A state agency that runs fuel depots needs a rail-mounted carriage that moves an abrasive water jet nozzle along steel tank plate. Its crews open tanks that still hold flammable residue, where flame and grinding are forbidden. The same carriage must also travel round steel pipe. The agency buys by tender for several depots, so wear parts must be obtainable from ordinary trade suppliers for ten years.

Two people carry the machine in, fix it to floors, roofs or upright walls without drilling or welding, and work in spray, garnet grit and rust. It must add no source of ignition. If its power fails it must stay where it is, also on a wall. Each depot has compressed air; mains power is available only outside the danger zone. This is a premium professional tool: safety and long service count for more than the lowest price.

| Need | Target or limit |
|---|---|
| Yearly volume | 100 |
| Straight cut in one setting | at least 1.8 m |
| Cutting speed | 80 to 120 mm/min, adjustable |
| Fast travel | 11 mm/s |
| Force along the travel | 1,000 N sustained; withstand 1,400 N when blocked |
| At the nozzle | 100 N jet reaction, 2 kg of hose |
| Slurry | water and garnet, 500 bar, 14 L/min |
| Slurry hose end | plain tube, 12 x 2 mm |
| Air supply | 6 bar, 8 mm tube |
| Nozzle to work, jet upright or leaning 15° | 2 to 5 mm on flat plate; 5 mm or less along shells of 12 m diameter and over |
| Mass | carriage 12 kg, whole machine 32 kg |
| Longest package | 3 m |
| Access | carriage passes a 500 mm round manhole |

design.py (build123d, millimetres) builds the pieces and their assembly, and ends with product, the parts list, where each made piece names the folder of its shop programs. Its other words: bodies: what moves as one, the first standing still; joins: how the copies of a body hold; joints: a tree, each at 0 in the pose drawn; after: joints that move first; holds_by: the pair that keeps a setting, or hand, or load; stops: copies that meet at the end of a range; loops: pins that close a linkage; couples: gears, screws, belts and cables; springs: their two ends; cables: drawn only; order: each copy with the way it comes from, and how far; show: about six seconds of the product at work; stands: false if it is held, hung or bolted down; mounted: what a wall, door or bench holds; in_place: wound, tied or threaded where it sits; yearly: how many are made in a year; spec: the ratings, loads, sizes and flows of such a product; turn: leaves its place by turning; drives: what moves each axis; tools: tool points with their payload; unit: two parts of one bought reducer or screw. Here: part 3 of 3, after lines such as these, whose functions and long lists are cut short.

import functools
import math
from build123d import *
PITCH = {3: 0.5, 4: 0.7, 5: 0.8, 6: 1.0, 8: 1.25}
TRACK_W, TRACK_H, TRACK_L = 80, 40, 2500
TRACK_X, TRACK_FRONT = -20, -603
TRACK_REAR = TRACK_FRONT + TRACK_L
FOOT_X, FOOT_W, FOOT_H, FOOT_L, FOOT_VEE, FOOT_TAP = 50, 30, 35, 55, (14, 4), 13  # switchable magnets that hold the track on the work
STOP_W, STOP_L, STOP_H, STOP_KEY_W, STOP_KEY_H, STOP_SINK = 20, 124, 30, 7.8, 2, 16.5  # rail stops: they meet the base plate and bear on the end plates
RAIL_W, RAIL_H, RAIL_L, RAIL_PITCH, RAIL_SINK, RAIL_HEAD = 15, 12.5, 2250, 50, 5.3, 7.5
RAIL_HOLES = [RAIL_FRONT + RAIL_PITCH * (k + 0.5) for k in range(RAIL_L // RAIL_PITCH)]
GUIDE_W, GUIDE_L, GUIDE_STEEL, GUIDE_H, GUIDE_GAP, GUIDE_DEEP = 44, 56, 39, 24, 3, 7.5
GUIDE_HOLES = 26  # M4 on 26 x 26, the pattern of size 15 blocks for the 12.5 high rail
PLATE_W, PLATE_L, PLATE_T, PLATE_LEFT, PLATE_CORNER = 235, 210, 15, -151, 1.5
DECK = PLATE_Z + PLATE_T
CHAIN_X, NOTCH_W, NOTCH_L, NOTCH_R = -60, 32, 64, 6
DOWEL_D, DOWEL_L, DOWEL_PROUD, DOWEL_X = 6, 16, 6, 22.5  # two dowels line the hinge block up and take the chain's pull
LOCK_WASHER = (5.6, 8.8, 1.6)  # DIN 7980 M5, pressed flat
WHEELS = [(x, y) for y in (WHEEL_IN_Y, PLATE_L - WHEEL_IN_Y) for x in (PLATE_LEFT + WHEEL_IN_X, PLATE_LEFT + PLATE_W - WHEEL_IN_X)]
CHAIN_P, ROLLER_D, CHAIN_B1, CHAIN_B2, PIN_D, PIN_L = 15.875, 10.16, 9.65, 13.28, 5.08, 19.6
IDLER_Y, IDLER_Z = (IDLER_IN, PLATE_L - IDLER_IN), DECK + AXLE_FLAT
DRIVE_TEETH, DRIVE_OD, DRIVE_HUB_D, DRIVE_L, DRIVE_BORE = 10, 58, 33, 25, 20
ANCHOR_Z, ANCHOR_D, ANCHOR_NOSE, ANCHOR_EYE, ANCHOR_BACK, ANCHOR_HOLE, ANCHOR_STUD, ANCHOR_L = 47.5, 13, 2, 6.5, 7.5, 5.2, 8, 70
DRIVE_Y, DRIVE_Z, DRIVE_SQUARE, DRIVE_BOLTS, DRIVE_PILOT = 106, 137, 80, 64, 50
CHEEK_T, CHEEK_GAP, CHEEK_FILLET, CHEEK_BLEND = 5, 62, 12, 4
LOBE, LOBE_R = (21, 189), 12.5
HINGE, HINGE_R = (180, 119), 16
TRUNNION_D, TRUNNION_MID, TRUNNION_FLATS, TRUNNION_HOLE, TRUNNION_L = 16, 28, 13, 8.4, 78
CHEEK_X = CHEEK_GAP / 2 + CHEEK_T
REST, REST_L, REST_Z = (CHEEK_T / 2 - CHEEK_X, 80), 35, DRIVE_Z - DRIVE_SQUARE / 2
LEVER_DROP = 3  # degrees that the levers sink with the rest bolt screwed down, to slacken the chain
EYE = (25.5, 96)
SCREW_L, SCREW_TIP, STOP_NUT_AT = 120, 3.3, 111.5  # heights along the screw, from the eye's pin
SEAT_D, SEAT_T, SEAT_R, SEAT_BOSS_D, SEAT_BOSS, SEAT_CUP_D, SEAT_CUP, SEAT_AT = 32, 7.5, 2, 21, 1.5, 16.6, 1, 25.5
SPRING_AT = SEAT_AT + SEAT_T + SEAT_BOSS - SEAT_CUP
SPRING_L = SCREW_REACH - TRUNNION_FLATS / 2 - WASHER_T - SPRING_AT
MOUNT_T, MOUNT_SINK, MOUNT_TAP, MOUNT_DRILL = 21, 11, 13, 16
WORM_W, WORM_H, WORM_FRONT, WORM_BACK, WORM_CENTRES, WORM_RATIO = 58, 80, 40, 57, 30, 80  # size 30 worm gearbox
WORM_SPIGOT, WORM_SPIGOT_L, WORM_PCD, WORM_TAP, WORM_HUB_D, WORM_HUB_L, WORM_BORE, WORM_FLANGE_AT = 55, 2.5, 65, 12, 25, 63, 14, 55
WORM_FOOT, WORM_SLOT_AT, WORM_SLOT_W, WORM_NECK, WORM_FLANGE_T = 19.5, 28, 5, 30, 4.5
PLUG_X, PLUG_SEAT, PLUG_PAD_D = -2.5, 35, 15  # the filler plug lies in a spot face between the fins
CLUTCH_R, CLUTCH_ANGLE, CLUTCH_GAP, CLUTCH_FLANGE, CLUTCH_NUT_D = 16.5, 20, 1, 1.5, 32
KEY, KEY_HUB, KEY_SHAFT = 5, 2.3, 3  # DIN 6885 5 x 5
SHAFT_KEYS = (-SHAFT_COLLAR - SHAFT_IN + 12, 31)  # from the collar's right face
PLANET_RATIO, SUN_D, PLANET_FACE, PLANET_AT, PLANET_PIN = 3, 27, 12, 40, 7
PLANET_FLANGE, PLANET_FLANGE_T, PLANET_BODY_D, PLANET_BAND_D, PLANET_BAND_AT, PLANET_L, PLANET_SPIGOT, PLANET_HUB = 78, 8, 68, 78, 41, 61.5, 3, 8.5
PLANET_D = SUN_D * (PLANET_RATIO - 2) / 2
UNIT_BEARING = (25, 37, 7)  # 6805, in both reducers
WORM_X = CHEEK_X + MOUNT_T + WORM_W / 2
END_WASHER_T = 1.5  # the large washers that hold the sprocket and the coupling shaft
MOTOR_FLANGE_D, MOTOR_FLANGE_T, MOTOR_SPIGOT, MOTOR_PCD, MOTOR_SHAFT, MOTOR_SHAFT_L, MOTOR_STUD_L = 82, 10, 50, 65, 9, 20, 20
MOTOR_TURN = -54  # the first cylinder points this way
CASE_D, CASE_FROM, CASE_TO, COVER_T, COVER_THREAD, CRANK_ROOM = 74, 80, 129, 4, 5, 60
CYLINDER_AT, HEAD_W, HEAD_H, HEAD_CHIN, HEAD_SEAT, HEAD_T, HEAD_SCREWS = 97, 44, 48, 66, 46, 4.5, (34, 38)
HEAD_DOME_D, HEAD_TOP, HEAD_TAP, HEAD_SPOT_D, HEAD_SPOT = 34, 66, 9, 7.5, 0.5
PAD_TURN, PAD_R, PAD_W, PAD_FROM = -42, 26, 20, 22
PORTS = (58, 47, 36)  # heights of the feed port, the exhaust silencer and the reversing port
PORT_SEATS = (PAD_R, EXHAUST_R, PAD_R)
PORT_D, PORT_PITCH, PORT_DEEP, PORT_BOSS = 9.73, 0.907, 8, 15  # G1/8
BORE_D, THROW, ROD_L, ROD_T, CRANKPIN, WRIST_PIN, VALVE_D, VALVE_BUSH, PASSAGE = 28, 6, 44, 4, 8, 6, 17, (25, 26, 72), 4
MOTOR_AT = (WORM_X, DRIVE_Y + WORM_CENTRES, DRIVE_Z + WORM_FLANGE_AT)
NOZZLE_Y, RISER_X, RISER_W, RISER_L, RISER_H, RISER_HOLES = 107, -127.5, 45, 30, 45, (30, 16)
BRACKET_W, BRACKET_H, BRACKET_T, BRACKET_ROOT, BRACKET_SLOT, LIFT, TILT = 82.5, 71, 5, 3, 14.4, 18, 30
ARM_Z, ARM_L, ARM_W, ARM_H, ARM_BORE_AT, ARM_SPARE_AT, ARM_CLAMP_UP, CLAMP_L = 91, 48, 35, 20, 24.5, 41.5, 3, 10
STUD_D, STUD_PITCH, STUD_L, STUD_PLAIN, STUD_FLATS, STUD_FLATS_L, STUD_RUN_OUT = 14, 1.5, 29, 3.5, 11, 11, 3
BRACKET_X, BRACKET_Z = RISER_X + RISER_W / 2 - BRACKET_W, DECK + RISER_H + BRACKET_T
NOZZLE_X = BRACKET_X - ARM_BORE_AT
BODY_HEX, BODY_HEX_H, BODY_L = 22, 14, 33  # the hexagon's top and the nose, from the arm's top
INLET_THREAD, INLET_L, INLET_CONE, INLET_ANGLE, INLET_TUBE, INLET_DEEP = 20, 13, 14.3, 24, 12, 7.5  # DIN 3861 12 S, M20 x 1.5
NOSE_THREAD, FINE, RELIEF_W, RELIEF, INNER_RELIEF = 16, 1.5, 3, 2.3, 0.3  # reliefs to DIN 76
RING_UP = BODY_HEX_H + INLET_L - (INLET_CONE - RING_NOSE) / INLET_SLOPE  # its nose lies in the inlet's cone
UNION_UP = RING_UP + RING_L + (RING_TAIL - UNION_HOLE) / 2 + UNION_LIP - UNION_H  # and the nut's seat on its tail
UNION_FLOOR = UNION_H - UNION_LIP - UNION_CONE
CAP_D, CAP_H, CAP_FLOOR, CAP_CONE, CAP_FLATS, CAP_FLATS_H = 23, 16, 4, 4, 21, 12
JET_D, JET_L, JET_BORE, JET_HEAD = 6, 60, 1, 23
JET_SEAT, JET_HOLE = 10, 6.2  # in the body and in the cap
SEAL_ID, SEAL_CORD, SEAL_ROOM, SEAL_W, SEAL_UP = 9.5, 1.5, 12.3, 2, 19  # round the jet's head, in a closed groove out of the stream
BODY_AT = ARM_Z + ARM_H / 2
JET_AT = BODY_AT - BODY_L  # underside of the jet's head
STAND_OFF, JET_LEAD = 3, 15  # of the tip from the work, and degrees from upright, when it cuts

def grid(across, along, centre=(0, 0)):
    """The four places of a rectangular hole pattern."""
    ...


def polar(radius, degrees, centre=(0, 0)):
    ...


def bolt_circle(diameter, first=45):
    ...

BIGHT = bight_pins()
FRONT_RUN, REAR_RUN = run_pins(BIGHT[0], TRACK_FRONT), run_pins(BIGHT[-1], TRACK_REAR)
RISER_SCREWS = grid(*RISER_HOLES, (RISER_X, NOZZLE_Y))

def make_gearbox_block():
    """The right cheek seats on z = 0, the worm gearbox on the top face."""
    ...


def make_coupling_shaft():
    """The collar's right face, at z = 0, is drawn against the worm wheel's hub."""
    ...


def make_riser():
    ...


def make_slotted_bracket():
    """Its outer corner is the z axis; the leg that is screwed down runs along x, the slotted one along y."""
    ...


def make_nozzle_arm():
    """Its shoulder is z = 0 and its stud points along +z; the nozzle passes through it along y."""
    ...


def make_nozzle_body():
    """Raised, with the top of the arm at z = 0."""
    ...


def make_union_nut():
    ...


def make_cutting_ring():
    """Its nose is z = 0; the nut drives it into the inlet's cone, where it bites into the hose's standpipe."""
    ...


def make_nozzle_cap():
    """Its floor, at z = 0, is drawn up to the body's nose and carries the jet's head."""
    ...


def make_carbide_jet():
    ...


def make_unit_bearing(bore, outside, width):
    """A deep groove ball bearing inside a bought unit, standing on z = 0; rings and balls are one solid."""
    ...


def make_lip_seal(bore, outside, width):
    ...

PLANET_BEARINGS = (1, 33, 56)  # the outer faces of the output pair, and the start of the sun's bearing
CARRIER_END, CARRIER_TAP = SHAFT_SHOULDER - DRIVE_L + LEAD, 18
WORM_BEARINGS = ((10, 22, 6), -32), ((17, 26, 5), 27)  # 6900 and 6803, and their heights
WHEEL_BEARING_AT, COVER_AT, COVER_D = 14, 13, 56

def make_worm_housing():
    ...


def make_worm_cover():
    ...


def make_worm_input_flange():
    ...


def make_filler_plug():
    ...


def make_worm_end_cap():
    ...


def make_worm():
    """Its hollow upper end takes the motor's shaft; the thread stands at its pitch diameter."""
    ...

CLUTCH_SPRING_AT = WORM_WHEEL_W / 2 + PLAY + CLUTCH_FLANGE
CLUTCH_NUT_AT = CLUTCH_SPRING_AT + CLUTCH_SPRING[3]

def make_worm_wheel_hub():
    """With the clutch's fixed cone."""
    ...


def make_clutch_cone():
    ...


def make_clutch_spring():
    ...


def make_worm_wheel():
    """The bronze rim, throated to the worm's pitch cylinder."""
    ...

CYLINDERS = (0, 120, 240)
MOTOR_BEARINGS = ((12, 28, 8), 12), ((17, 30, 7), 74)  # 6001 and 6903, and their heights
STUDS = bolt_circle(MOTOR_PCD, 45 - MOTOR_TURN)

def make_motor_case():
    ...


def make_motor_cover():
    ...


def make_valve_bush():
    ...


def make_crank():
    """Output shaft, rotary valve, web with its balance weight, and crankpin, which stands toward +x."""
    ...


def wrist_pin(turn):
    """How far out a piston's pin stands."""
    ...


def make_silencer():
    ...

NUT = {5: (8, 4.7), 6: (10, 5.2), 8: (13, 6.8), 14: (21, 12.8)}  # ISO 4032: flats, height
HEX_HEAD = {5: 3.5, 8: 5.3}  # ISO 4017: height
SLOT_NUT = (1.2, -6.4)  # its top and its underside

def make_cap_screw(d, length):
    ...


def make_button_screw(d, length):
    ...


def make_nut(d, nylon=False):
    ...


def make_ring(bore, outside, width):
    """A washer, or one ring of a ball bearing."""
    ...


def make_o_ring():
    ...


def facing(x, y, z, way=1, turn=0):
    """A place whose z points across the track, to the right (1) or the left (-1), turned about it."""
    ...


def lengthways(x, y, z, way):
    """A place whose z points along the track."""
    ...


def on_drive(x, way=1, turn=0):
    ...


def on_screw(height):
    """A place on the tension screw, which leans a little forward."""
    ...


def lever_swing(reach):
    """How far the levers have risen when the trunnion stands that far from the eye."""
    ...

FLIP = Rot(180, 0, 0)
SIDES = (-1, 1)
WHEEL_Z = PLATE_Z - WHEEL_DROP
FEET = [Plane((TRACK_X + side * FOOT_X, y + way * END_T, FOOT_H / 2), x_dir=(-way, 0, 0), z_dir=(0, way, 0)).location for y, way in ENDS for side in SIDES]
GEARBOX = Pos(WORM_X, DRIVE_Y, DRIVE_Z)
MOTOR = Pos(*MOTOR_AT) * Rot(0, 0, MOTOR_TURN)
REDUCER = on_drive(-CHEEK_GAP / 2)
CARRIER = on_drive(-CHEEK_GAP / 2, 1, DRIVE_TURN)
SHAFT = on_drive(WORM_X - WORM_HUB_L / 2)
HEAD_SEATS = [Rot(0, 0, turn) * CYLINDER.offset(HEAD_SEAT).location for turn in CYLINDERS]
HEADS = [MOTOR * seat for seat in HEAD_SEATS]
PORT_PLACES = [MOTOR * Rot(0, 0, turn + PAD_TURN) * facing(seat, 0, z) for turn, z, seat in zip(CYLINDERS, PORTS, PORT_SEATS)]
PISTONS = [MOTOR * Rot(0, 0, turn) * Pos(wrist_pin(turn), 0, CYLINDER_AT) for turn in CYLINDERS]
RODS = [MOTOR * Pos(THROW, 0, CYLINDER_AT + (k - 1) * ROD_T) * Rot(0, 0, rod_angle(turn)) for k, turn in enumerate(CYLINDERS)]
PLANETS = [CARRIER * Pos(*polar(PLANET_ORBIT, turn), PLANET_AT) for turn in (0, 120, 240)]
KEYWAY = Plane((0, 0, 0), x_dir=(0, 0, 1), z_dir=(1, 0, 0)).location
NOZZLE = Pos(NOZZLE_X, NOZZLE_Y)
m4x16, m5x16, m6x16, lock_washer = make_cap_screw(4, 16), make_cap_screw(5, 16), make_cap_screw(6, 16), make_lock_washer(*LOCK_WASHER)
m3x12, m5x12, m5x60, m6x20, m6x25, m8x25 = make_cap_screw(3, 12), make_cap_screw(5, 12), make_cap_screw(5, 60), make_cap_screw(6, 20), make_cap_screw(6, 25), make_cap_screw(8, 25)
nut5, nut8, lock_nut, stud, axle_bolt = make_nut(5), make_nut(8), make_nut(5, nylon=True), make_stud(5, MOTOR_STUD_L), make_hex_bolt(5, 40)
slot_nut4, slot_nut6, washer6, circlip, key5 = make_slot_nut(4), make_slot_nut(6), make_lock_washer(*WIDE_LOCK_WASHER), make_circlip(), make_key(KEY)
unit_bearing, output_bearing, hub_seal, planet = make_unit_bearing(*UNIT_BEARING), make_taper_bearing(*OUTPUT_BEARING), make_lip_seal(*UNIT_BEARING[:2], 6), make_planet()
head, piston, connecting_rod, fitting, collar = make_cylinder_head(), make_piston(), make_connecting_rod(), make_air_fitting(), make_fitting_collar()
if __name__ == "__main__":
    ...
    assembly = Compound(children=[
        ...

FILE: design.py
        *[REDUCER * Pos(0, 0, z) * Rot(turn, 0, 0) * output_bearing for z, turn in zip(PLANET_BEARINGS, (0, 180))],  # Planetary output bearing
        REDUCER * Pos(0, 0, PLANET_BEARINGS[2]) * unit_bearing,  # Planetary bearing-1
        REDUCER * FLIP * make_lip_seal(*UNIT_BEARING[:2], CHEEK_T),  # Planetary seal-1
        *[on_drive(-CHEEK_X, -1) * Pos(*p) * m5x12 for p in grid(DRIVE_BOLTS, DRIVE_BOLTS)],  # Reducer screw
        # worm gearbox
        on_drive(CHEEK_X) * make_gearbox_block(),  # Gearbox block-1
        *[on_drive(CHEEK_GAP / 2, -1) * Pos(*p) * lock_washer for p in grid(DRIVE_BOLTS, DRIVE_BOLTS)],  # Block washer
        *[on_drive(CHEEK_GAP / 2, -1) * Pos(*p, LOCK_WASHER[2]) * m5x16 for p in grid(DRIVE_BOLTS, DRIVE_BOLTS)],  # Block screw
        *[on_drive(CHEEK_X + MOUNT_SINK, -1) * Pos(*p) * m6x20 for p in bolt_circle(WORM_PCD)],  # Gearbox screw
        SHAFT * make_coupling_shaft(),  # Coupling shaft-1
        *[SHAFT * Pos(WORM_BORE / 2 - KEY_SHAFT, 0, z) * KEYWAY * key5 for z in SHAFT_KEYS],  # Coupling key
        on_drive(WORM_X + WORM_HUB_L / 2) * make_ring(5.3, 25, END_WASHER_T),  # Coupling washer-1
        on_drive(WORM_X + WORM_HUB_L / 2 + END_WASHER_T) * lock_washer,  # Coupling lock washer-1
        on_drive(WORM_X + WORM_HUB_L / 2 + END_WASHER_T + LOCK_WASHER[2]) * make_button_screw(5, 12),  # Coupling screw-1
        GEARBOX * make_worm_housing(),  # Worm housing-1
        GEARBOX * make_worm_cover(),  # Worm cover-1
        GEARBOX * Pos(0, WORM_CENTRES) * make_worm_input_flange(),  # Worm input flange-1
        GEARBOX * lengthways(PLUG_X, -PLUG_SEAT, 0, -1) * make_filler_plug(),  # Filler plug-1
        GEARBOX * Pos(0, WORM_CENTRES, 2.5 - WORM_H / 2) * make_worm_end_cap(),  # Worm end cap-1
        GEARBOX * Pos(0, WORM_CENTRES) * Rot(0, 0, MOTOR_TURN) * make_worm(),  # Worm-1
        GEARBOX * Pos(0, WORM_CENTRES, WORM_BEARINGS[0][1]) * make_unit_bearing(*WORM_BEARINGS[0][0]),  # Worm lower bearing-1
        GEARBOX * Pos(0, WORM_CENTRES, WORM_BEARINGS[1][1]) * make_unit_bearing(*WORM_BEARINGS[1][0]),  # Worm upper bearing-1
        GEARBOX * Pos(0, WORM_CENTRES, WORM_H / 2 - 3) * make_lip_seal(*WORM_BEARINGS[1][0]),  # Worm seal-1
        on_drive(WORM_X) * make_worm_wheel_hub(),  # Worm wheel hub-1
        on_drive(WORM_X) * make_worm_wheel(),  # Worm wheel-1
        on_drive(WORM_X) * make_clutch_cone(),  # Clutch cone-1
        on_drive(WORM_X + CLUTCH_SPRING_AT) * make_clutch_spring(),  # Clutch spring-1
        on_drive(WORM_X + CLUTCH_NUT_AT) * make_ring(WORM_HUB_D, CLUTCH_NUT_D, WHEEL_BEARING_AT - 0.1 - CLUTCH_NUT_AT),  # Clutch nut-1
        *[on_drive(WORM_X + side * WHEEL_BEARING_AT, side) * unit_bearing for side in SIDES],  # Worm wheel bearing
        *[on_drive(WORM_X + side * (WORM_W / 2 - 6), side) * hub_seal for side in SIDES],  # Worm wheel seal
        # air motor
        MOTOR * make_motor_case(),  # Motor case-1
        MOTOR * Pos(0, 0, CASE_TO) * make_motor_cover(),  # Motor cover-1
        *[place * head for place in HEADS],  # Cylinder head
        *[place * Pos(*p, HEAD_T - HEAD_SPOT) * m3x12 for place in HEADS for p in grid(*HEAD_SCREWS)],  # Head screw
        MOTOR * make_valve_bush(),  # Valve bush-1
        MOTOR * Pos(0, 0, MOTOR_BEARINGS[0][1]) * make_unit_bearing(*MOTOR_BEARINGS[0][0]),  # Motor lower bearing-1
        MOTOR * Pos(0, 0, MOTOR_BEARINGS[1][1]) * make_unit_bearing(*MOTOR_BEARINGS[1][0]),  # Motor upper bearing-1
        MOTOR * Pos(0, 0, MOTOR_FLANGE_T - 1) * FLIP * make_lip_seal(*MOTOR_BEARINGS[0][0][:2], 7),  # Motor seal-1
        MOTOR * make_crank(),  # Motor crank-1
        *[place * connecting_rod for place in RODS],  # Connecting rod
        *[place * piston for place in PISTONS],  # Piston
        *[place * fitting for place in PORT_PLACES[::2]],  # Air fitting
        *[place * collar for place in PORT_PLACES[::2]],  # Air fitting collar
        PORT_PLACES[1] * make_silencer(),  # Silencer-1
        *[MOTOR * Pos(*p, MOTOR_FLANGE_T) * stud for p in STUDS],  # Motor stud
        *[MOTOR * Pos(*p, -WORM_FLANGE_T) * FLIP * nut5 for p in STUDS],  # Motor nut
        # nozzle group
        Pos(RISER_X, NOZZLE_Y, DECK) * make_riser(),  # Riser-1
        Pos(BRACKET_X, NOZZLE_Y, BRACKET_Z) * Rot(-90, 0, 0) * make_slotted_bracket(),  # Slotted bracket-1
        *[Pos(*p, BRACKET_Z) * lock_washer for p in RISER_SCREWS],  # Riser washer
        *[Pos(*p, BRACKET_Z + LOCK_WASHER[2]) * m5x60 for p in RISER_SCREWS],  # Riser screw
        facing(BRACKET_X, NOZZLE_Y, ARM_Z) * make_nozzle_arm(),  # Nozzle arm-1
        facing(BRACKET_X + BRACKET_T, NOZZLE_Y, ARM_Z, 1, 15) * make_nut(STUD_D),  # Arm nut-1
        lengthways(NOZZLE_X, NOZZLE_Y - BODY_HEX / 2 - CLAMP_L, ARM_Z + ARM_CLAMP_UP, -1) * make_cap_screw(5, CLAMP_L),  # Nozzle clamp screw-1
        NOZZLE * Pos(0, 0, BODY_AT) * make_nozzle_body(),  # Nozzle body-1
        NOZZLE * Pos(0, 0, BODY_AT + RING_UP) * make_cutting_ring(),  # Cutting ring-1
        NOZZLE * Pos(0, 0, BODY_AT + UNION_UP) * Rot(0, 0, 20) * make_union_nut(),  # Union nut-1
        NOZZLE * Pos(0, 0, JET_AT + SEAL_UP) * make_o_ring(),  # Jet seal-1
        NOZZLE * Pos(0, 0, JET_AT) * make_carbide_jet(),  # Carbide jet-1
        NOZZLE * Pos(0, 0, JET_AT) * Rot(0, 0, 30) * make_nozzle_cap(),  # Nozzle cap-1
    ])


# ---------------------------------------------------------------- product
X, Y, Z = [1, 0, 0], [0, 1, 0], [0, 0, 1]
MINUS_X, MINUS_Y, MINUS_Z = [-1, 0, 0], [0, -1, 0], [0, 0, -1]
TRAVEL = (TRACK_FRONT + STOP_L, TRACK_REAR - STOP_L - PLATE_L)
FEED = DRIVE_TEETH * CHAIN_P / 360  # mm of travel for each degree of the sprocket
NUT_DROP = 5.6  # a motor nut is slid in under its stud, and then run up
LEVER = (-LEVER_DROP, lever_swing(STOP_NUT_AT - TRUNNION_FLATS / 2))
SEAT_RANGE = (-12, 8)  # mm along the screw
TURN = 360 / PITCH[8]  # degrees for each mm along the screw
REST_ROOM = REST_Z - HEX_HEAD[8] - NUT[8][1] - DECK  # between the rest bolt's head and its lock nut
REST_LOW = HINGE[1] - (HINGE[1] - REST_Z) / math.cos(math.radians(LEVER_DROP)) - (HINGE[0] - REST[1] + NUT[8][0] / 2) * math.tan(math.radians(LEVER_DROP))  # its top, under the sunk levers
UNLOCKED = {"rest nut": TURN * REST_ROOM}
BACKED_OFF = {"rest bolt": TURN * (REST_LOW - REST_Z)}
JET_RANGE = (-UNION_UP, BODY_L - ARM_H - CAP_H + CAP_FLOOR)
CASTORS = ("front left", "front right", "rear left", "rear right")
IDLERS = ("front idler", "rear idler")

PLANETARY = f"planetary reducer size 80, {PLANET_RATIO}:1, 70 N m, keyed hollow input 14, sealed output shaft 20 on taper roller bearings, 3 kN radial"
WORM_GEARBOX = "worm gearbox size 30, 80:1, self-locking, built-in slip clutch set to 12 N m, hollow output 14, input flange IEC 56 B14"
AIR_MOTOR = "radial piston air motor, 3 cylinders, reversible, 100 W, 0.9 N m, 1000 rpm at 6 bar, flange IEC 56 B14"
CHAIN = f"roller chain ISO 606 10B-1, nickel plated, {len(FRONT_RUN + BIGHT + REAR_RUN) - 3} links, a connecting link at each end"
FITTING = "push-in fitting G1/8 for 8 mm air tube, straight, hexagon socket"
MAGNET = f"switchable magnetic base, 600 N, {FOOT_W} x {FOOT_H} x {FOOT_L}, vee sole, tapped M8"
CIRCLIP, SPRING_LOCK = "shaft circlip DIN 471 10 x 1, groove 9.6 x 1.1", "spring lock washer M5, DIN 7980, square section, 5.1 x 8.8 x 1.6"
WIDE_SPRING_LOCK = "spring lock washer M6, DIN 127 B, 6.1 x 11.8 x 1.6"
STAINLESS, SATIN, SILVER = "stainless steel", "aluminium", "#c4c6cc paint"


def spot(place):
    return list(place.position)


def way_of(place, way=(0, 0, 1)):
    return list((place * Pos(*way)).position - place.position)


def copies(name, count, first=1):
    return [f"{name}-{k}" for k in range(first, first + count)]


def made(folder, material, finish, **more):
    return {"folder": folder, "material": material, "finish": finish, **more}


def standard(name):
    return {"bought": name, "finish": STAINLESS}


def unit(name, material, finish, grams, **more):
    return {"bought": name, "material": material, "finish": finish, "grams": grams, **more}


def thread(d, start, end, male=False, pitch=None):
    return {"male": male, "d": d, "pitch": pitch or PITCH[d], "from": list(start), "to": list(end)}


def tapped(d, places, start, end):
    return [thread(d, (*p, start), (*p, end)) for p in places]


def put(names, way, travel):
    return {"put": [names] if isinstance(names, str) else names, "from": way, "travel": travel}


def hinge(name, on, at, axis, **more):
    return {"name": name, "type": "hinge", "on": on, "moves": name, "at": list(at), "axis": axis, **more}


def castor_steps(k):
    return [
        {"group": f"wheel {k}", "steps": [{"put": [f"Wheel-{k}"]}, put(f"Wheel sleeve-{k}", X, 35)]},
        {"group": f"castor {k}", "steps": [{"put": [f"Wheel fork-{k}"]}, put(f"@wheel {k}", MINUS_Z, 35), put(f"Wheel bolt-{k}", MINUS_X, 45), put(f"Wheel nut-{k}", X, 10)]},
    ]


def idler_steps(k):
    left, right = 2 * k - 1, 2 * k
    return [{"group": f"idler {k}", "steps": [
        {"put": [f"Idler-{k}"]},
        put([f"Idler bearing outer-{left}", f"Idler bearing inner-{left}"], MINUS_X, 10),
        put([f"Idler bearing outer-{right}", f"Idler bearing inner-{right}"], X, 10),
        put(f"Idler axle-{k}", X, 60),
        put(f"Idler circlip-{left}", MINUS_X, 20),
        put(f"Idler circlip-{right}", X, 20),
    ]}, put(f"@idler {k}", Z, 70)]


WORM_FIXED = ["Worm housing-1", "Worm cover-1", "Worm input flange-1", "Filler plug-1", "Worm end cap-1", "Worm lower bearing-1", "Worm upper bearing-1", "Worm seal-1",
              *copies("Worm wheel bearing", 2), *copies("Worm wheel seal", 2)]
MOTOR_FIXED = ["Motor case-1", "Motor cover-1", *copies("Cylinder head", 3), *copies("Head screw", 12), "Valve bush-1", "Motor lower bearing-1", "Motor upper bearing-1", "Motor seal-1"]
PLANETARY_FIXED = ["Planetary case-1", *copies("Planetary output bearing", 2), "Planetary bearing-1", "Planetary seal-1"]
WORM_OUTPUT = ["Worm wheel hub-1", "Worm wheel-1", "Clutch cone-1", "Clutch spring-1", "Clutch nut-1"]
ALONG_SCREW = way_of(on_screw(0))
DOWN_SCREW = way_of(on_screw(0), MINUS_Z)
PORT_THREAD = thread(PORT_D, (0, 0, 0), (0, 0, -6), True, PORT_PITCH)
DRIVE_AXIS = (CHAIN_X, DRIVE_Y, DRIVE_Z)
JET_TIP = [NOZZLE_X, NOZZLE_Y, JET_AT + JET_HEAD - JET_L]
JET_DOWN = ARM_Z - JET_TIP[2] - (ARM_Z - LIFT - STAND_OFF) / math.cos(math.radians(JET_LEAD))  # to the stand-off on flat plate, with the arm at the slot's lower end

product = {
    "name": "Rail-mounted water jet pipe cutting carriage",
    "yearly": 100,
    "pieces": {
        # made
        "Track beam": made("track_beam", "aluminium 6063-T6", SATIN),
        "End plate": made("end_plate", "stainless steel 304", STAINLESS),
        "Rail stop": made("rail_stop", "aluminium 6061-T6", SATIN),
        "Chain anchor": made("chain_anchor", "stainless steel 303", STAINLESS),
        "Base plate": made("base_plate", "aluminium 6061-T6", SATIN),
        "Wheel fork": made("wheel_fork", "steel DC01", "black paint"),
        "Wheel": made("wheel", "PA6", "#d9d0b4 plastic"),
        "Wheel sleeve": made("wheel_sleeve", "stainless steel 303", STAINLESS),
        "Idler": made("idler", "steel C45", "nickel"),
        "Idler axle": made("idler_axle", "stainless steel 303", STAINLESS),
        "Drive sprocket": made("drive_sprocket", "steel C45", "nickel"),
        "Hinge block": made("hinge_block", "aluminium 6061-T6", SATIN),
        "Lever cheek": made("lever_cheek", "stainless steel 304", STAINLESS),
        "Crossbar": made("crossbar", "stainless steel 303", STAINLESS),
        "Trunnion": made("trunnion", "stainless steel 303", STAINLESS),
        "Gearbox block": made("gearbox_block", "aluminium 6061-T6", "black anodised"),
        "Coupling shaft": made("coupling_shaft", "stainless steel 303", STAINLESS),
        "Clevis": made("clevis", "stainless steel 304", STAINLESS),
        "Screw eye": made("screw_eye", "brass C360", "chrome"),
        "Spring seat": made("spring_seat", "stainless steel 303", STAINLESS, threads=tapped(8, [(0, 0)], SEAT_T + SEAT_BOSS - SEAT_CUP, 0)),
        "Tension spring": made("tension_spring", "spring steel", "zinc steel"),
        "Riser": made("riser", "aluminium 6061-T6", SATIN),
        "Slotted bracket": made("slotted_bracket", "stainless steel 304", STAINLESS),
        "Nozzle arm": made("nozzle_arm", "stainless steel 304", STAINLESS),
        "Nozzle body": made("nozzle_body", "stainless steel 316", STAINLESS, threads=[
            thread(NOSE_THREAD, (0, 0, -BODY_L), (0, 0, -ARM_H - RELIEF_W), True, FINE),
            thread(INLET_THREAD, (0, 0, BODY_HEX_H + INLET_L), (0, 0, BODY_HEX_H + RELIEF_W), True, FINE)]),
        "Union nut": made("union_nut", "stainless steel 316", STAINLESS, threads=[thread(INLET_THREAD, (0, 0, 0), (0, 0, UNION_FLOOR - RELIEF_W), False, FINE)]),
        "Nozzle cap": made("nozzle_cap", "stainless steel 316", STAINLESS, threads=[thread(NOSE_THREAD, (0, 0, CAP_H - CAP_FLOOR), (0, 0, RELIEF_W), False, FINE)]),
        # guide and chain
        "Rail": unit(f"profile rail 15, {RAIL_L} long, holes every {RAIL_PITCH}, hard chrome plated", "hardened steel", "steel", 2960),
        "Guide block": unit(f"profile rail block 15, low, sealed, holes {GUIDE_HOLES} x {GUIDE_HOLES} M4, 7.8 kN", "hardened steel", "#3a3d42 paint", 250,
                            threads=tapped(4, grid(GUIDE_HOLES, GUIDE_HOLES), GUIDE_H, GUIDE_H - GUIDE_DEEP)),
        "Magnet foot": unit(MAGNET, "steel", "nickel", 420, threads=tapped(8, [(0, 0)], 0, FOOT_TAP)),
        "Magnet knob": unit(MAGNET, "PA6-GF30", "black plastic", 5),
        "Chain front run": unit(CHAIN, "steel", "steel", 480),

        "Chain bight": unit(CHAIN, "steel", "steel", 435),
        "Chain rear run": unit(CHAIN, "steel", "steel", 1500),
        "Idler bearing inner": standard("BEARING 6900"),
        "Idler bearing outer": standard("BEARING 6900"),
        "Hinge bush": unit("flanged sintered bush 12 x 18 x 12, flange 24 x 3", "sintered bronze SINT-A50, oil-soaked", "bronze", 15),
        "Trunnion bush": unit("wrapped bronze bush, PTFE lined, 10 x 12 x 5", "phosphor bronze", "bronze", 1.5),
        # planetary reducer
        "Planetary case": unit(PLANETARY, "aluminium, with a steel ring gear", "black anodised", 670, threads=tapped(5, grid(DRIVE_BOLTS, DRIVE_BOLTS), 0, PLANET_FLANGE_T)),
        "Planetary carrier": unit(PLANETARY, "hardened steel", "steel", 330, threads=tapped(6, [(0, 0)], CARRIER_END, CARRIER_END + CARRIER_TAP)),
        "Planet": unit(PLANETARY, "hardened steel", "steel", 9.5),
        "Planetary sun": unit(PLANETARY, "hardened steel", "steel", 95),
        "Planetary bearing": unit(PLANETARY, "bearing steel", "steel", 22),
        "Planetary output bearing": unit(PLANETARY, "bearing steel", "steel", 115),
        "Planetary seal": unit(PLANETARY, "rubber NBR", "black rubber", 4),
        # worm gearbox
        "Worm housing": unit(WORM_GEARBOX, "aluminium", SILVER, 500, threads=[thread(6, (-WORM_W / 2, *p), (WORM_TAP - WORM_W / 2, *p)) for p in bolt_circle(WORM_PCD)]),
        "Worm cover": unit(WORM_GEARBOX, "aluminium", SILVER, 80),
        "Worm input flange": unit(WORM_GEARBOX, "aluminium", SILVER, 60),
        "Filler plug": unit(WORM_GEARBOX, "steel", SILVER, 5),
        "Worm end cap": unit(WORM_GEARBOX, "rubber NBR", "black rubber", 3),
        "Worm": unit(WORM_GEARBOX, "hardened steel", "steel", 85),
        "Worm lower bearing": unit(WORM_GEARBOX, "bearing steel", "steel", 10),
        "Worm upper bearing": unit(WORM_GEARBOX, "bearing steel", "steel", 8),
        "Worm seal": unit(WORM_GEARBOX, "rubber NBR", "black rubber", 3),
        "Worm wheel hub": unit(WORM_GEARBOX, "cast iron", "steel", 175),
        "Worm wheel": unit(WORM_GEARBOX, "phosphor bronze", "bronze", 135),
        "Clutch cone": unit(WORM_GEARBOX, "hardened steel", "steel", 39),
        "Clutch spring": unit(WORM_GEARBOX, "spring steel", "blackened steel", 14),
        "Clutch nut": unit(WORM_GEARBOX, "steel", "steel", 9),
        "Worm wheel bearing": unit(WORM_GEARBOX, "bearing steel", "steel", 22),
        "Worm wheel seal": unit(WORM_GEARBOX, "rubber NBR", "black rubber", 5),
        # air motor
        "Motor case": unit(AIR_MOTOR, "aluminium", SILVER, 765, threads=[
            *tapped(5, STUDS, 0, MOTOR_FLANGE_T),
            thread(CRANK_ROOM, (0, 0, CASE_TO), (0, 0, CASE_TO - COVER_THREAD), False, FINE),
            *[thread(3, spot(seat * Pos(*p)), spot(seat * Pos(*p, -HEAD_TAP))) for seat in HEAD_SEATS for p in grid(*HEAD_SCREWS)],
            *[thread(PORT_D, (*polar(seat, turn + PAD_TURN), z), (*polar(seat - PORT_DEEP, turn + PAD_TURN), z), False, PORT_PITCH) for turn, z, seat in zip(CYLINDERS, PORTS, PORT_SEATS)]]),
        "Motor cover": unit(AIR_MOTOR, "aluminium", SILVER, 55, threads=[thread(CRANK_ROOM, (0, 0, 0), (0, 0, -COVER_THREAD), True, FINE)]),
        "Cylinder head": unit(AIR_MOTOR, "aluminium", SILVER, 43),
        "Head screw": unit(AIR_MOTOR, "stainless steel", STAINLESS, 1, threads=[thread(3, (0, 0, 0), (0, 0, -12), True)]),
        "Valve bush": unit(AIR_MOTOR, "phosphor bronze", "bronze", 130),
        "Motor lower bearing": unit(AIR_MOTOR, "bearing steel", "steel", 22),
        "Motor upper bearing": unit(AIR_MOTOR, "bearing steel", "steel", 18),
        "Motor seal": unit(AIR_MOTOR, "rubber NBR", "black rubber", 4),
        "Motor crank": unit(AIR_MOTOR, "hardened steel", "steel", 200),
        "Connecting rod": unit(AIR_MOTOR, "phosphor bronze", "bronze", 14),
        "Piston": unit(AIR_MOTOR, "aluminium", "aluminium", 25),
        "Air fitting": unit(FITTING, "brass", "nickel", 7, threads=[PORT_THREAD]),
        "Air fitting collar": unit(FITTING, "acetal (POM)", "#1f4fc0 plastic", 0.5),
        "Silencer": unit("flat exhaust silencer G1/8, sintered stainless steel", "stainless steel", STAINLESS, 4, threads=[PORT_THREAD]),
        # nozzle
        "Carbide jet": unit(f"abrasive suspension nozzle, tungsten carbide, bore 1.0, {JET_D} x {JET_L}, head {JET_SEAT}", "tungsten carbide", "steel", 35),
        "Jet seal": {"bought": f"ORING {SEAL_ID}x{SEAL_CORD}", "material": "rubber NBR", "finish": "black rubber"},  # 90 Shore A
        "Cutting ring": unit("cutting ring DIN 3861 12 S, stainless steel, 630 bar", "stainless steel", STAINLESS, 4.5),
        # fasteners, A2 stainless where they are named by a standard
        "Rail slot nut": unit("roll-in slot nut M4 for slot 8, 22 long, with sprung ball, stainless steel", "stainless steel", STAINLESS, 14.7, threads=tapped(4, [(0, 0)], *SLOT_NUT)),
        "Stop slot nut": unit("roll-in slot nut M6 for slot 8, 22 long, with sprung ball, stainless steel", "stainless steel", STAINLESS, 13.8, threads=tapped(6, [(0, 0)], *SLOT_NUT)),
        "Rail screw": standard("ISO4762 M4x16"),
        "Stop screw": standard("ISO4762 M6x25"),
        "End plate screw": standard("ISO4762 M8x25"),
        "Track earth washer": unit(SPRING_LOCK, "stainless steel", STAINLESS, 0.4),
        "Track earth screw": standard("ISO4762 M5x12"),
        "Foot washer": standard("ISO7089 M8"),
        "Foot screw": standard("ISO4762 M8x20"),
        "Anchor nut": standard("ISO4032 M8"),
        "Guide screw": standard("ISO4762 M4x16"),
        "Plate earth washer": unit(SPRING_LOCK, "stainless steel", STAINLESS, 0.4),
        "Plate earth screw": standard("ISO4762 M5x12"),
        "Fork washer": unit(SPRING_LOCK, "stainless steel", STAINLESS, 0.4),
        "Fork screw": standard("ISO4762 M5x12"),
        "Wheel bolt": standard("ISO4017 M5x40"),
        "Wheel nut": standard("ISO7040 M5"),
        "Idler circlip": unit(CIRCLIP, "stainless spring steel", STAINLESS, 0.4, flexible=True),
        "Axle screw": standard("ISO4762 M4x16"),
        "Hinge screw": standard("ISO4762 M5x16"),
        "Hinge dowel": standard(f"ISO2338 {DOWEL_D}x{DOWEL_L}"),
        "Rest bolt": standard(f"ISO4017 M8x{REST_L}"),
        "Rest nut": standard("ISO4032 M8"),
        "Crossbar washer": unit(WIDE_SPRING_LOCK, "stainless steel", STAINLESS, 0.9),
        "Crossbar screw": standard("ISO4762 M6x16"),
        "Trunnion circlip": unit(CIRCLIP, "stainless spring steel", STAINLESS, 0.4, flexible=True),
        "Clevis screw": standard("ISO4762 M4x16"),
        "Pivot screw": standard("ISO4762 M6x40"),
        "Pivot washer": unit(WIDE_SPRING_LOCK, "stainless steel", STAINLESS, 0.9),
        "Pivot nut": standard("ISO7040 M6"),
        "Tension screw": unit(f"socket cap screw M8 x {SCREW_L}, threaded to the head, A2 stainless", "stainless steel", STAINLESS, 45, threads=[thread(8, (0, 0, -SCREW_L), (0, 0, -2 * PITCH[8]), True)]),
        "Stop nut": standard("ISO7040 M8"),
        "Spring washer": standard("ISO7089 M8"),
        "Sprocket key": unit("parallel key DIN6885 A 6 x 6 x 20, steel C45", "steel C45", "steel", 5.3),
        "Sprocket washer": unit("large or penny washer M6, 30 x 1.5, stainless steel", "stainless steel", STAINLESS, 8),
        "Sprocket lock washer": unit(WIDE_SPRING_LOCK, "stainless steel", STAINLESS, 0.9),
        "Sprocket screw": standard("ISO4762 M6x16"),
        "Reducer screw": standard("ISO4762 M5x12"),
        "Block washer": unit(SPRING_LOCK, "stainless steel", STAINLESS, 0.4),
        "Block screw": standard("ISO4762 M5x16"),
        "Gearbox screw": standard("ISO4762 M6x20"),
        "Coupling key": unit("parallel key DIN6885 A 5 x 5 x 20, steel C45", "steel C45", "steel", 3.7),
        "Coupling washer": unit("large or penny washer M5, 25 x 1.5, stainless steel", "stainless steel", STAINLESS, 5.5),
        "Coupling lock washer": unit(SPRING_LOCK, "stainless steel", STAINLESS, 0.4),
        "Coupling screw": standard("ISO7380 M5x12"),
        "Motor stud": standard(f"ROD M5x{MOTOR_STUD_L}"),
        "Motor nut": standard("ISO4032 M5"),
        "Riser washer": unit(SPRING_LOCK, "stainless steel", STAINLESS, 0.4),
        "Riser screw": standard("ISO4762 M5x60"),
        "Arm nut": standard(f"ISO4032 M{STUD_D}x{STUD_PITCH}"),
        "Nozzle clamp screw": standard(f"ISO4762 M5x{CLAMP_L}"),
    },
    "bodies": {
        "track": ["Track beam-1"],
        **{f"magnet {k}": [f"Magnet knob-{k}"] for k in (1, 2, 3, 4)},
        "carriage": [
            "Base plate-1", *copies("Guide block", 2), *copies("Guide screw", 8), "Chain bight-1",
            *copies("Wheel fork", 4), *copies("Fork washer", 16), *copies("Fork screw", 16), *copies("Wheel sleeve", 4), *copies("Wheel bolt", 4), *copies("Wheel nut", 4),
            *copies("Idler axle", 2), *copies("Idler bearing inner", 4), *copies("Idler circlip", 4), *copies("Axle screw", 4),
            "Hinge block-1", *copies("Hinge dowel", 2), *copies("Hinge screw", 4), *copies("Hinge bush", 2),
            "Clevis-1", *copies("Clevis screw", 4), "Pivot screw-1", "Pivot washer-1", "Pivot nut-1",
            "Plate earth washer-1", "Plate earth screw-1",
            "Riser-1", "Slotted bracket-1", *copies("Riser washer", 4), *copies("Riser screw", 4)],
        **{f"{name} wheel": [f"Wheel-{k}"] for k, name in enumerate(CASTORS, 1)},
        **{name: [f"Idler-{k + 1}", *copies("Idler bearing outer", 2, 2 * k + 1)] for k, name in enumerate(IDLERS)},
        "lever": [
            *copies("Lever cheek", 2), *copies("Trunnion bush", 2), *copies("Crossbar", 2), *copies("Crossbar washer", 4), *copies("Crossbar screw", 4),
            *PLANETARY_FIXED, *copies("Reducer screw", 4), "Gearbox block-1", *copies("Block washer", 4), *copies("Block screw", 4), *copies("Gearbox screw", 4), *WORM_FIXED, *MOTOR_FIXED,
            *copies("Air fitting", 2), *copies("Air fitting collar", 2), "Silencer-1", *copies("Motor stud", 4), *copies("Motor nut", 4)],
        "rest bolt": ["Rest bolt-1"],
        "rest nut": ["Rest nut-1"],
        "tension screw": ["Tension screw-1", "Screw eye-1", "Stop nut-1"],
        "trunnion": ["Trunnion-1", *copies("Trunnion circlip", 2), "Spring washer-1"],
        "spring seat": ["Spring seat-1", "Tension spring-1"],
        "sprocket": ["Drive sprocket-1", "Sprocket key-1", "Sprocket washer-1", "Sprocket lock washer-1", "Sprocket screw-1", "Planetary carrier-1"],
        **{f"planet {k}": [f"Planet-{k}"] for k in (1, 2, 3)},
        "worm wheel": [*WORM_OUTPUT, "Coupling shaft-1", *copies("Coupling key", 2), "Coupling washer-1", "Coupling lock washer-1", "Coupling screw-1", "Planetary sun-1"],
        "crank": ["Motor crank-1", "Worm-1"],
        **{f"rod {k}": [f"Connecting rod-{k}"] for k in (1, 2, 3)},
        **{f"piston {k}": [f"Piston-{k}"] for k in (1, 2, 3)},
        "nozzle": ["Nozzle arm-1", "Arm nut-1", "Nozzle clamp screw-1"],
        "jet": ["Nozzle body-1", "Cutting ring-1", "Union nut-1", "Jet seal-1", "Carbide jet-1", "Nozzle cap-1"],
    },
    "joins": [
        *[[f"Hinge bush-{k}", "Hinge block-1", "press"] for k in (1, 2)],
        *[[f"Hinge dowel-{k}", "Base plate-1", "press"] for k in (1, 2)],
        *[[f"Trunnion bush-{k}", f"Lever cheek-{k}", "press"] for k in (1, 2)],
        *[[f"Idler bearing outer-{k}", f"Idler-{(k + 1) // 2}", "press"] for k in (1, 2, 3, 4)],
        *[[f"Motor {name}-1", "Motor case-1", "press"] for name in ("lower bearing", "upper bearing", "seal")],
        *[[f"Air fitting collar-{k}", f"Air fitting-{k}", "press"] for k in (1, 2)],  # the release collar is captive and slides a little
        ["Chain front run-1", "Chain anchor-1", "linked"],  # a connecting link's pin passes through each anchor's eye
        ["Chain rear run-1", "Chain anchor-2", "linked"],
    ],
    "joints": [
        {"name": "travel", "type": "slide", "on": "track", "moves": "carriage", "at": [0, PLATE_L / 2, TRACK_H + RAIL_H / 2], "axis": Y, "range": list(TRAVEL)},
        *[hinge(f"{name} wheel", "carriage", (*at, WHEEL_Z), X) for name, at in zip(CASTORS, WHEELS)],
        *[hinge(name, "carriage", (CHAIN_X, y, IDLER_Z), X) for name, y in zip(IDLERS, IDLER_Y)],
        *[hinge(f"magnet {k}", "track", spot(place * Pos(0, 0, FOOT_L)), Y, holds_by=[f"Magnet knob-{k}", f"Magnet foot-{k}"]) for k, place in enumerate(FEET, 1)],
        hinge("lever", "carriage", (0, *HINGE), MINUS_X, range=list(LEVER), holds_by="load", after={**UNLOCKED, **BACKED_OFF}),  # spring and chain balance it; the rest bolt keeps it from sinking
        {"name": "rest bolt", "type": "screw", "on": "carriage", "moves": "rest bolt", "at": [*REST, DECK], "axis": Z, "pitch": PITCH[8], "range": [-TURN * REST_ROOM, 0],
         "after": UNLOCKED, "holds_by": ["Rest nut-1", "Base plate-1"]},  # it ends at the cheek, and has 7 mm of thread left to follow levers that stand higher
        {"name": "rest nut", "type": "screw", "on": "rest bolt", "moves": "rest nut", "at": [*REST, DECK], "axis": Z, "pitch": PITCH[8], "range": [0, TURN * REST_ROOM]},
        hinge("tension screw", "carriage", (0, *EYE), X),
        {"name": "trunnion", "type": "slide", "on": "tension screw", "moves": "trunnion", "at": [0, *LOBE], "axis": ALONG_SCREW},
        {"name": "spring seat", "type": "screw", "on": "tension screw", "moves": "spring seat", "at": spot(on_screw(SEAT_AT)), "axis": ALONG_SCREW, "pitch": PITCH[8],
         "range": [TURN * mm for mm in SEAT_RANGE]},  # its working range: the clevis and the spring's force end its way
        hinge("sprocket", "lever", DRIVE_AXIS, X),
        *[hinge(f"planet {k}", "sprocket", spot(place), X) for k, place in enumerate(PLANETS, 1)],
        hinge("worm wheel", "lever", (WORM_X, DRIVE_Y, DRIVE_Z), X),
        hinge("crank", "lever", MOTOR_AT, Z),
        *[{"name": f"piston {k}", "type": "slide", "on": "lever", "moves": f"piston {k}", "at": spot(place), "axis": way_of(place, X),
           "range": [ROD_L + side * THROW - wrist_pin(CYLINDERS[k - 1]) for side in SIDES]} for k, place in enumerate(PISTONS, 1)],
        *[hinge(f"rod {k}", f"piston {k}", spot(place), Z) for k, place in enumerate(PISTONS, 1)],
        {"name": "nozzle", "type": "turn-slide", "on": "carriage", "moves": "nozzle", "at": [BRACKET_X, NOZZLE_Y, ARM_Z], "axis": Z, "about": X,
         "range": {"slide": [-LIFT, LIFT], "turn": [-TILT, TILT]}, "holds_by": ["Arm nut-1", "Slotted bracket-1"]},  # the tilt has no stop; this is its working range
        {"name": "jet", "type": "slide", "on": "nozzle", "moves": "jet", "at": [NOZZLE_X, NOZZLE_Y, ARM_Z], "axis": Z, "range": list(JET_RANGE), "holds_by": ["Nozzle clamp screw-1", "Nozzle body-1"]},
    ],
    "stops": [
        {"joint": "travel", "at": TRAVEL[0], "between": ["Base plate-1", "Rail stop-1"]},
        {"joint": "travel", "at": TRAVEL[1], "between": ["Base plate-1", "Rail stop-2"]},
        {"joint": "lever", "at": LEVER[0], "between": ["Lever cheek-1", "Rest bolt-1"]},
        {"joint": "lever", "at": LEVER[1], "between": ["Trunnion-1", "Stop nut-1"]},
        {"joint": "rest bolt", "at": 0, "between": ["Rest bolt-1", "Lever cheek-1"]},
        *[{"joint": "nozzle.slide", "at": side * LIFT, "between": ["Nozzle arm-1", "Slotted bracket-1"]} for side in SIDES],
        {"joint": "jet", "at": JET_RANGE[0], "between": ["Union nut-1", "Nozzle arm-1"]},
        {"joint": "jet", "at": JET_RANGE[1], "between": ["Nozzle cap-1", "Nozzle arm-1"]},
    ],
    "loops": [
        {"between": ["trunnion", "lever"], "at": [0, *LOBE], "axis": X},
        *[{"between": [f"rod {k}", "crank"], "at": spot(place), "axis": Z} for k, place in enumerate(RODS, 1)],
    ],
    "couples": [
        {"follows": "sprocket", "drive": "travel", "ratio": 1 / FEED, "between": ["Drive sprocket-1", "Chain bight-1"]},
        *[{"follows": name, "drive": "sprocket", "between": [f"Idler-{k}", "Drive sprocket-1"], "belt": "Chain bight-1", "crossed": True} for k, name in enumerate(IDLERS, 1)],
        {"follows": "worm wheel", "drive": "sprocket", "ratio": PLANET_RATIO, "between": ["Planetary sun-1", "Planetary carrier-1"], "unit": True},
        *[{"follows": f"planet {k}", "drive": "sprocket", "ratio": (1 - PLANET_RATIO) * SUN_D / PLANET_D, "between": [f"Planet-{k}", "Planetary carrier-1"], "unit": True} for k in (1, 2, 3)],
        {"follows": "crank", "drive": "worm wheel", "ratio": WORM_RATIO, "between": ["Worm-1", "Worm wheel-1"], "unit": True},
    ],
    "springs": [{"copy": "Tension spring-1", "from": ["spring seat", spot(on_screw(SPRING_AT))], "to": ["trunnion", spot(on_screw(SPRING_AT + SPRING_L))]}],
    # 240:1 gives 66 to 660 mm/min. At a rail stop, or with a snagged hose, the clutch in the worm wheel slips at 12 N m, under the gearbox's 13: 12 x 3 x 0.97 / 25.7 mm = 1360 N.
    "drives": [{"joint": "travel", "by": ["Motor case-1", "Motor crank-1"], "rated": 1000, "peak": 1400, "speed": 11}],
    "tools": [{"on": "Carbide jet-1", "at": JET_TIP, "payload_kg": 2}],
    # Supply: nothing is electric, and there is no brake, encoder or sensor; the worm holds the carriage.
    #   Air, 4.1 to 6.9 bar, 250 L/min: from the valve stand by two 8 mm tubes to the motor's two push-in fittings; the one that is fed sets the direction.
    #   Slurry, 500 bar, 14 L/min: from the pump by one hose, whose 12 x 2 standpipe the union nut and its cutting ring grip and seal.
    #   The stand's stop button vents the air and unloads the pump. Stand, tubes and hose are connected on site.
    "cables": [],
    "order": [
        # Screws and nuts without a lock washer or a locking insert are set with medium thread locker; what is set on site (spring seat, rest bolt, feet, nozzle) is greased.
        {"put": ["Track beam-1"]},
        put(copies("Rail slot nut", len(RAIL_HOLES)) + copies("Stop slot nut", 2), MINUS_Y, TRACK_L),
        put("Rail-1", Z, 30),
        put(copies("Rail screw", len(RAIL_HOLES)), Z, 30),
        put(copies("Guide block", 2), MINUS_Y, PLATE_L - TRACK_FRONT),
        put("End plate-1", MINUS_Y, 20),
        put(copies("End plate screw", 2), MINUS_Y, 30),
        put("Track earth washer-1", MINUS_Y, 10),
        put("Track earth screw-1", MINUS_Y, 20),
        put("End plate-2", Y, 20),
        put(copies("End plate screw", 2, 3), Y, 30),
        put("Track earth washer-2", Y, 10),
        put("Track earth screw-2", Y, 20),
        *[step for first, out, back in ((1, MINUS_Y, Y), (3, Y, MINUS_Y)) for step in (
            *[put([f"Magnet foot-{k}", f"Magnet knob-{k}"], out, 20) for k in (first, first + 1)],
            put(copies("Foot washer", 2, first), back, 10),
            put(copies("Foot screw", 2, first), back, 25))],
        put(copies("Rail stop", 2), Z, 30),
        put(copies("Stop screw", 2), Z, 50),
        *[step for k in (1, 2, 3, 4) for step in castor_steps(k)],
        {"group": "chassis", "steps": [
            {"put": ["Base plate-1"]},
            put(copies("Hinge dowel", 2), Z, 20),
            put([f"@castor {k}" for k in (1, 2, 3, 4)], MINUS_Z, 20),
            put(copies("Fork washer", 16), MINUS_Z, 60),
            put(copies("Fork screw", 16), MINUS_Z, 70)]},
        put("@chassis", Z, 70),
        put(copies("Guide screw", 8), Z, 25),
        put("Plate earth washer-1", Z, 10),
        put("Plate earth screw-1", Z, 20),
        *idler_steps(1), *idler_steps(2),
        put(copies("Axle screw", 4), Z, 20),
        put("Clevis-1", Z, 20),
        put(copies("Clevis screw", 4), Z, 45),
        {"group": "hinge", "steps": [{"put": ["Hinge block-1"]}, put("Hinge bush-1", MINUS_X, 15), put("Hinge bush-2", X, 15)]},
        put("@hinge", Z, 20),
        put(copies("Hinge screw", 4), Z, 60),
        {"group": "rest", "steps": [{"put": ["Rest bolt-1"]}, put("Rest nut-1", MINUS_Z, REST_L)]},
        put("@rest", Z, REST_L),  # set to the cheek and locked once the chain is tensioned
        put("Crossbar-2", X, 75),
        *[{"group": f"cheek {k}", "steps": [{"put": [f"Lever cheek-{k}"]}, put(f"Trunnion bush-{k}", X, 10)]} for k in (1, 2)],
        {"group": "left side", "steps": [
            {"put": ["@cheek 1"]},
            put([*PLANETARY_FIXED, "Planetary carrier-1", "Planetary sun-1", *copies("Planet", 3)], X, 40),
            put(copies("Reducer screw", 4), MINUS_X, 20)]},
        {"put": ["@left side"], "path": [[-CHEEK_T - 1, 0, 0], [0, 0, 80]]},
        put("Crossbar washer-2", MINUS_X, 10),
        put("Crossbar screw-2", MINUS_X, 20),
        {"group": "tensioner", "steps": [
            {"put": ["Tension screw-1"]},
            *[put(f"{name}-1", DOWN_SCREW, SCREW_L) for name in ("Stop nut", "Trunnion", "Spring washer", "Tension spring", "Spring seat", "Screw eye")]]},
        {"put": ["@tensioner"], "turn": {"at": [0, *LOBE], "axis": X, "angle": -30}, "from": X, "travel": 80},
        put("Pivot washer-1", X, 10),
        put("Pivot screw-1", X, 45),
        put("Pivot nut-1", MINUS_X, 15),
        put("Crossbar-1", X, 80),
        put(["Crossbar washer-1", "Trunnion circlip-1"], MINUS_X, 10),
        put("Crossbar screw-1", MINUS_X, 20),
        {"group": "coupling", "steps": [{"put": ["Coupling shaft-1"]}, put(copies("Coupling key", 2), Y, 10)]},
        {"group": "motor", "steps": [
            {"put": [*MOTOR_FIXED, "Motor crank-1", *copies("Connecting rod", 3), *copies("Piston", 3)]},
            *[put([f"Air fitting-{k}", f"Air fitting collar-{k}"], way_of(place), 15) for k, place in enumerate(PORT_PLACES[::2], 1)],
            put("Silencer-1", way_of(PORT_PLACES[1]), 15),
            put(copies("Motor stud", 4), MINUS_Z, 25)]},
        {"group": "drive", "steps": [
            {"put": [*WORM_FIXED, "Worm-1", *WORM_OUTPUT]},
            put("@motor", Z, 30),
            *[{"put": [f"Motor nut-{k}"], "path": [[0, 0, -NUT_DROP], [math.copysign(30, x), 0, 0]]} for k, (x, y) in enumerate(bolt_circle(MOTOR_PCD), 1)],
            put("Gearbox block-1", MINUS_X, 20),
            put(copies("Gearbox screw", 4), MINUS_X, 35),
            put("@coupling", MINUS_X, 90),
            put("Coupling washer-1", X, 10),
            put("Coupling lock washer-1", X, 10),
            put("Coupling screw-1", X, 20),
            put("@cheek 2", MINUS_X, 30),
            put(copies("Block washer", 4), MINUS_X, 10),
            put(copies("Block screw", 4), MINUS_X, 25)]},
        put("@drive", X, 40),
        put([*copies("Crossbar washer", 2, 3), "Trunnion circlip-2"], X, 10),
        put(copies("Crossbar screw", 2, 3), X, 20),
        put("Sprocket key-1", way_of(CARRIER, X), 10),
        put("Drive sprocket-1", MINUS_X, 30),
        put("Sprocket washer-1", MINUS_X, 10),
        put("Sprocket lock washer-1", MINUS_X, 10),
        put("Sprocket screw-1", MINUS_X, 20),
        *[step for k, way in ((1, Y), (2, MINUS_Y)) for step in (
            {"group": f"anchor {k}", "steps": [{"put": [f"Chain anchor-{k}"]}, put(f"Anchor nut-{2 * k - 1}", [-v for v in way], ANCHOR_L)]},
            put(f"@anchor {k}", way, ANCHOR_L),
            put(f"Anchor nut-{2 * k}", [-v for v in way], ANCHOR_L))],
        {"put": ["Chain front run-1", "Chain bight-1", "Chain rear run-1"], "in_place": "threaded"},
        {"group": "head", "steps": [
            {"put": ["Slotted bracket-1"]},
            put("Nozzle arm-1", MINUS_X, 35),
            put("Arm nut-1", X, 30),
            put("Nozzle body-1", Z, 40),
            put("Nozzle clamp screw-1", MINUS_Y, 15),
            put("Jet seal-1", MINUS_Z, 30),
            put("Carbide jet-1", MINUS_Z, 30),
            put("Nozzle cap-1", MINUS_Z, 55),
            put("Cutting ring-1", Z, 20),
            put("Union nut-1", Z, 20)]},
        put("Riser-1", Z, 20),
        put("@head", Z, 110),
        put(copies("Riser washer", 4), Z, 10),
        put(copies("Riser screw", 4), Z, 65),
    ],
    "show": [
        {"move": UNLOCKED, "seconds": 0.2},
        {"move": {**BACKED_OFF, "spring seat": -8 * TURN, "lever": -2.5}, "seconds": 0.5},  # slacken the chain
        {"move": {"spring seat": 0, "lever": 0}, "seconds": 0.5},  # and tension it
        {"move": {"rest bolt": 0, "rest nut": 0}, "seconds": 0.3},  # bring the rest bolt up, and lock it
        {"move": {"travel": 650}, "seconds": 1, "steady": True},  # run to the start
        {"move": {"nozzle.turn": -JET_LEAD}, "seconds": 0.4},  # set the jet's lead
        {"move": {"nozzle.slide": -LIFT, "jet": JET_DOWN}, "seconds": 0.6},  # and its stand-off
        {"move": {"travel": -400}, "seconds": 2.2, "steady": True},
        {"move": {"nozzle.slide": 0, "nozzle.turn": 0, "jet": 0}, "seconds": 0.4},
        {"move": {"travel": 0}, "seconds": 0.6, "steady": True},  # and run back
    ],
    "stands": False,
    "mounted": ["Track beam-1", *copies("End plate", 2)],  # the beam lies on the plate or tank, held down by the magnet feet on its end plates
    "spec": {
        "grams": 28400,
        "loads": [{"on": "Carbide jet-1", "newtons": 100, "way": Z, "at": JET_TIP}, {"joint": "travel", "newtons": 1400}, {"in": "Nozzle body-1", "bar": 500}],
        "flows": [{"of": "water", "bar": 500, "in": [NOZZLE_X, NOZZLE_Y, BODY_AT + BODY_HEX_H + INLET_L - 2], "out": [NOZZLE_X, NOZZLE_Y, JET_TIP[2] + 2], "bore": JET_BORE}],  # it carries garnet
    },
}
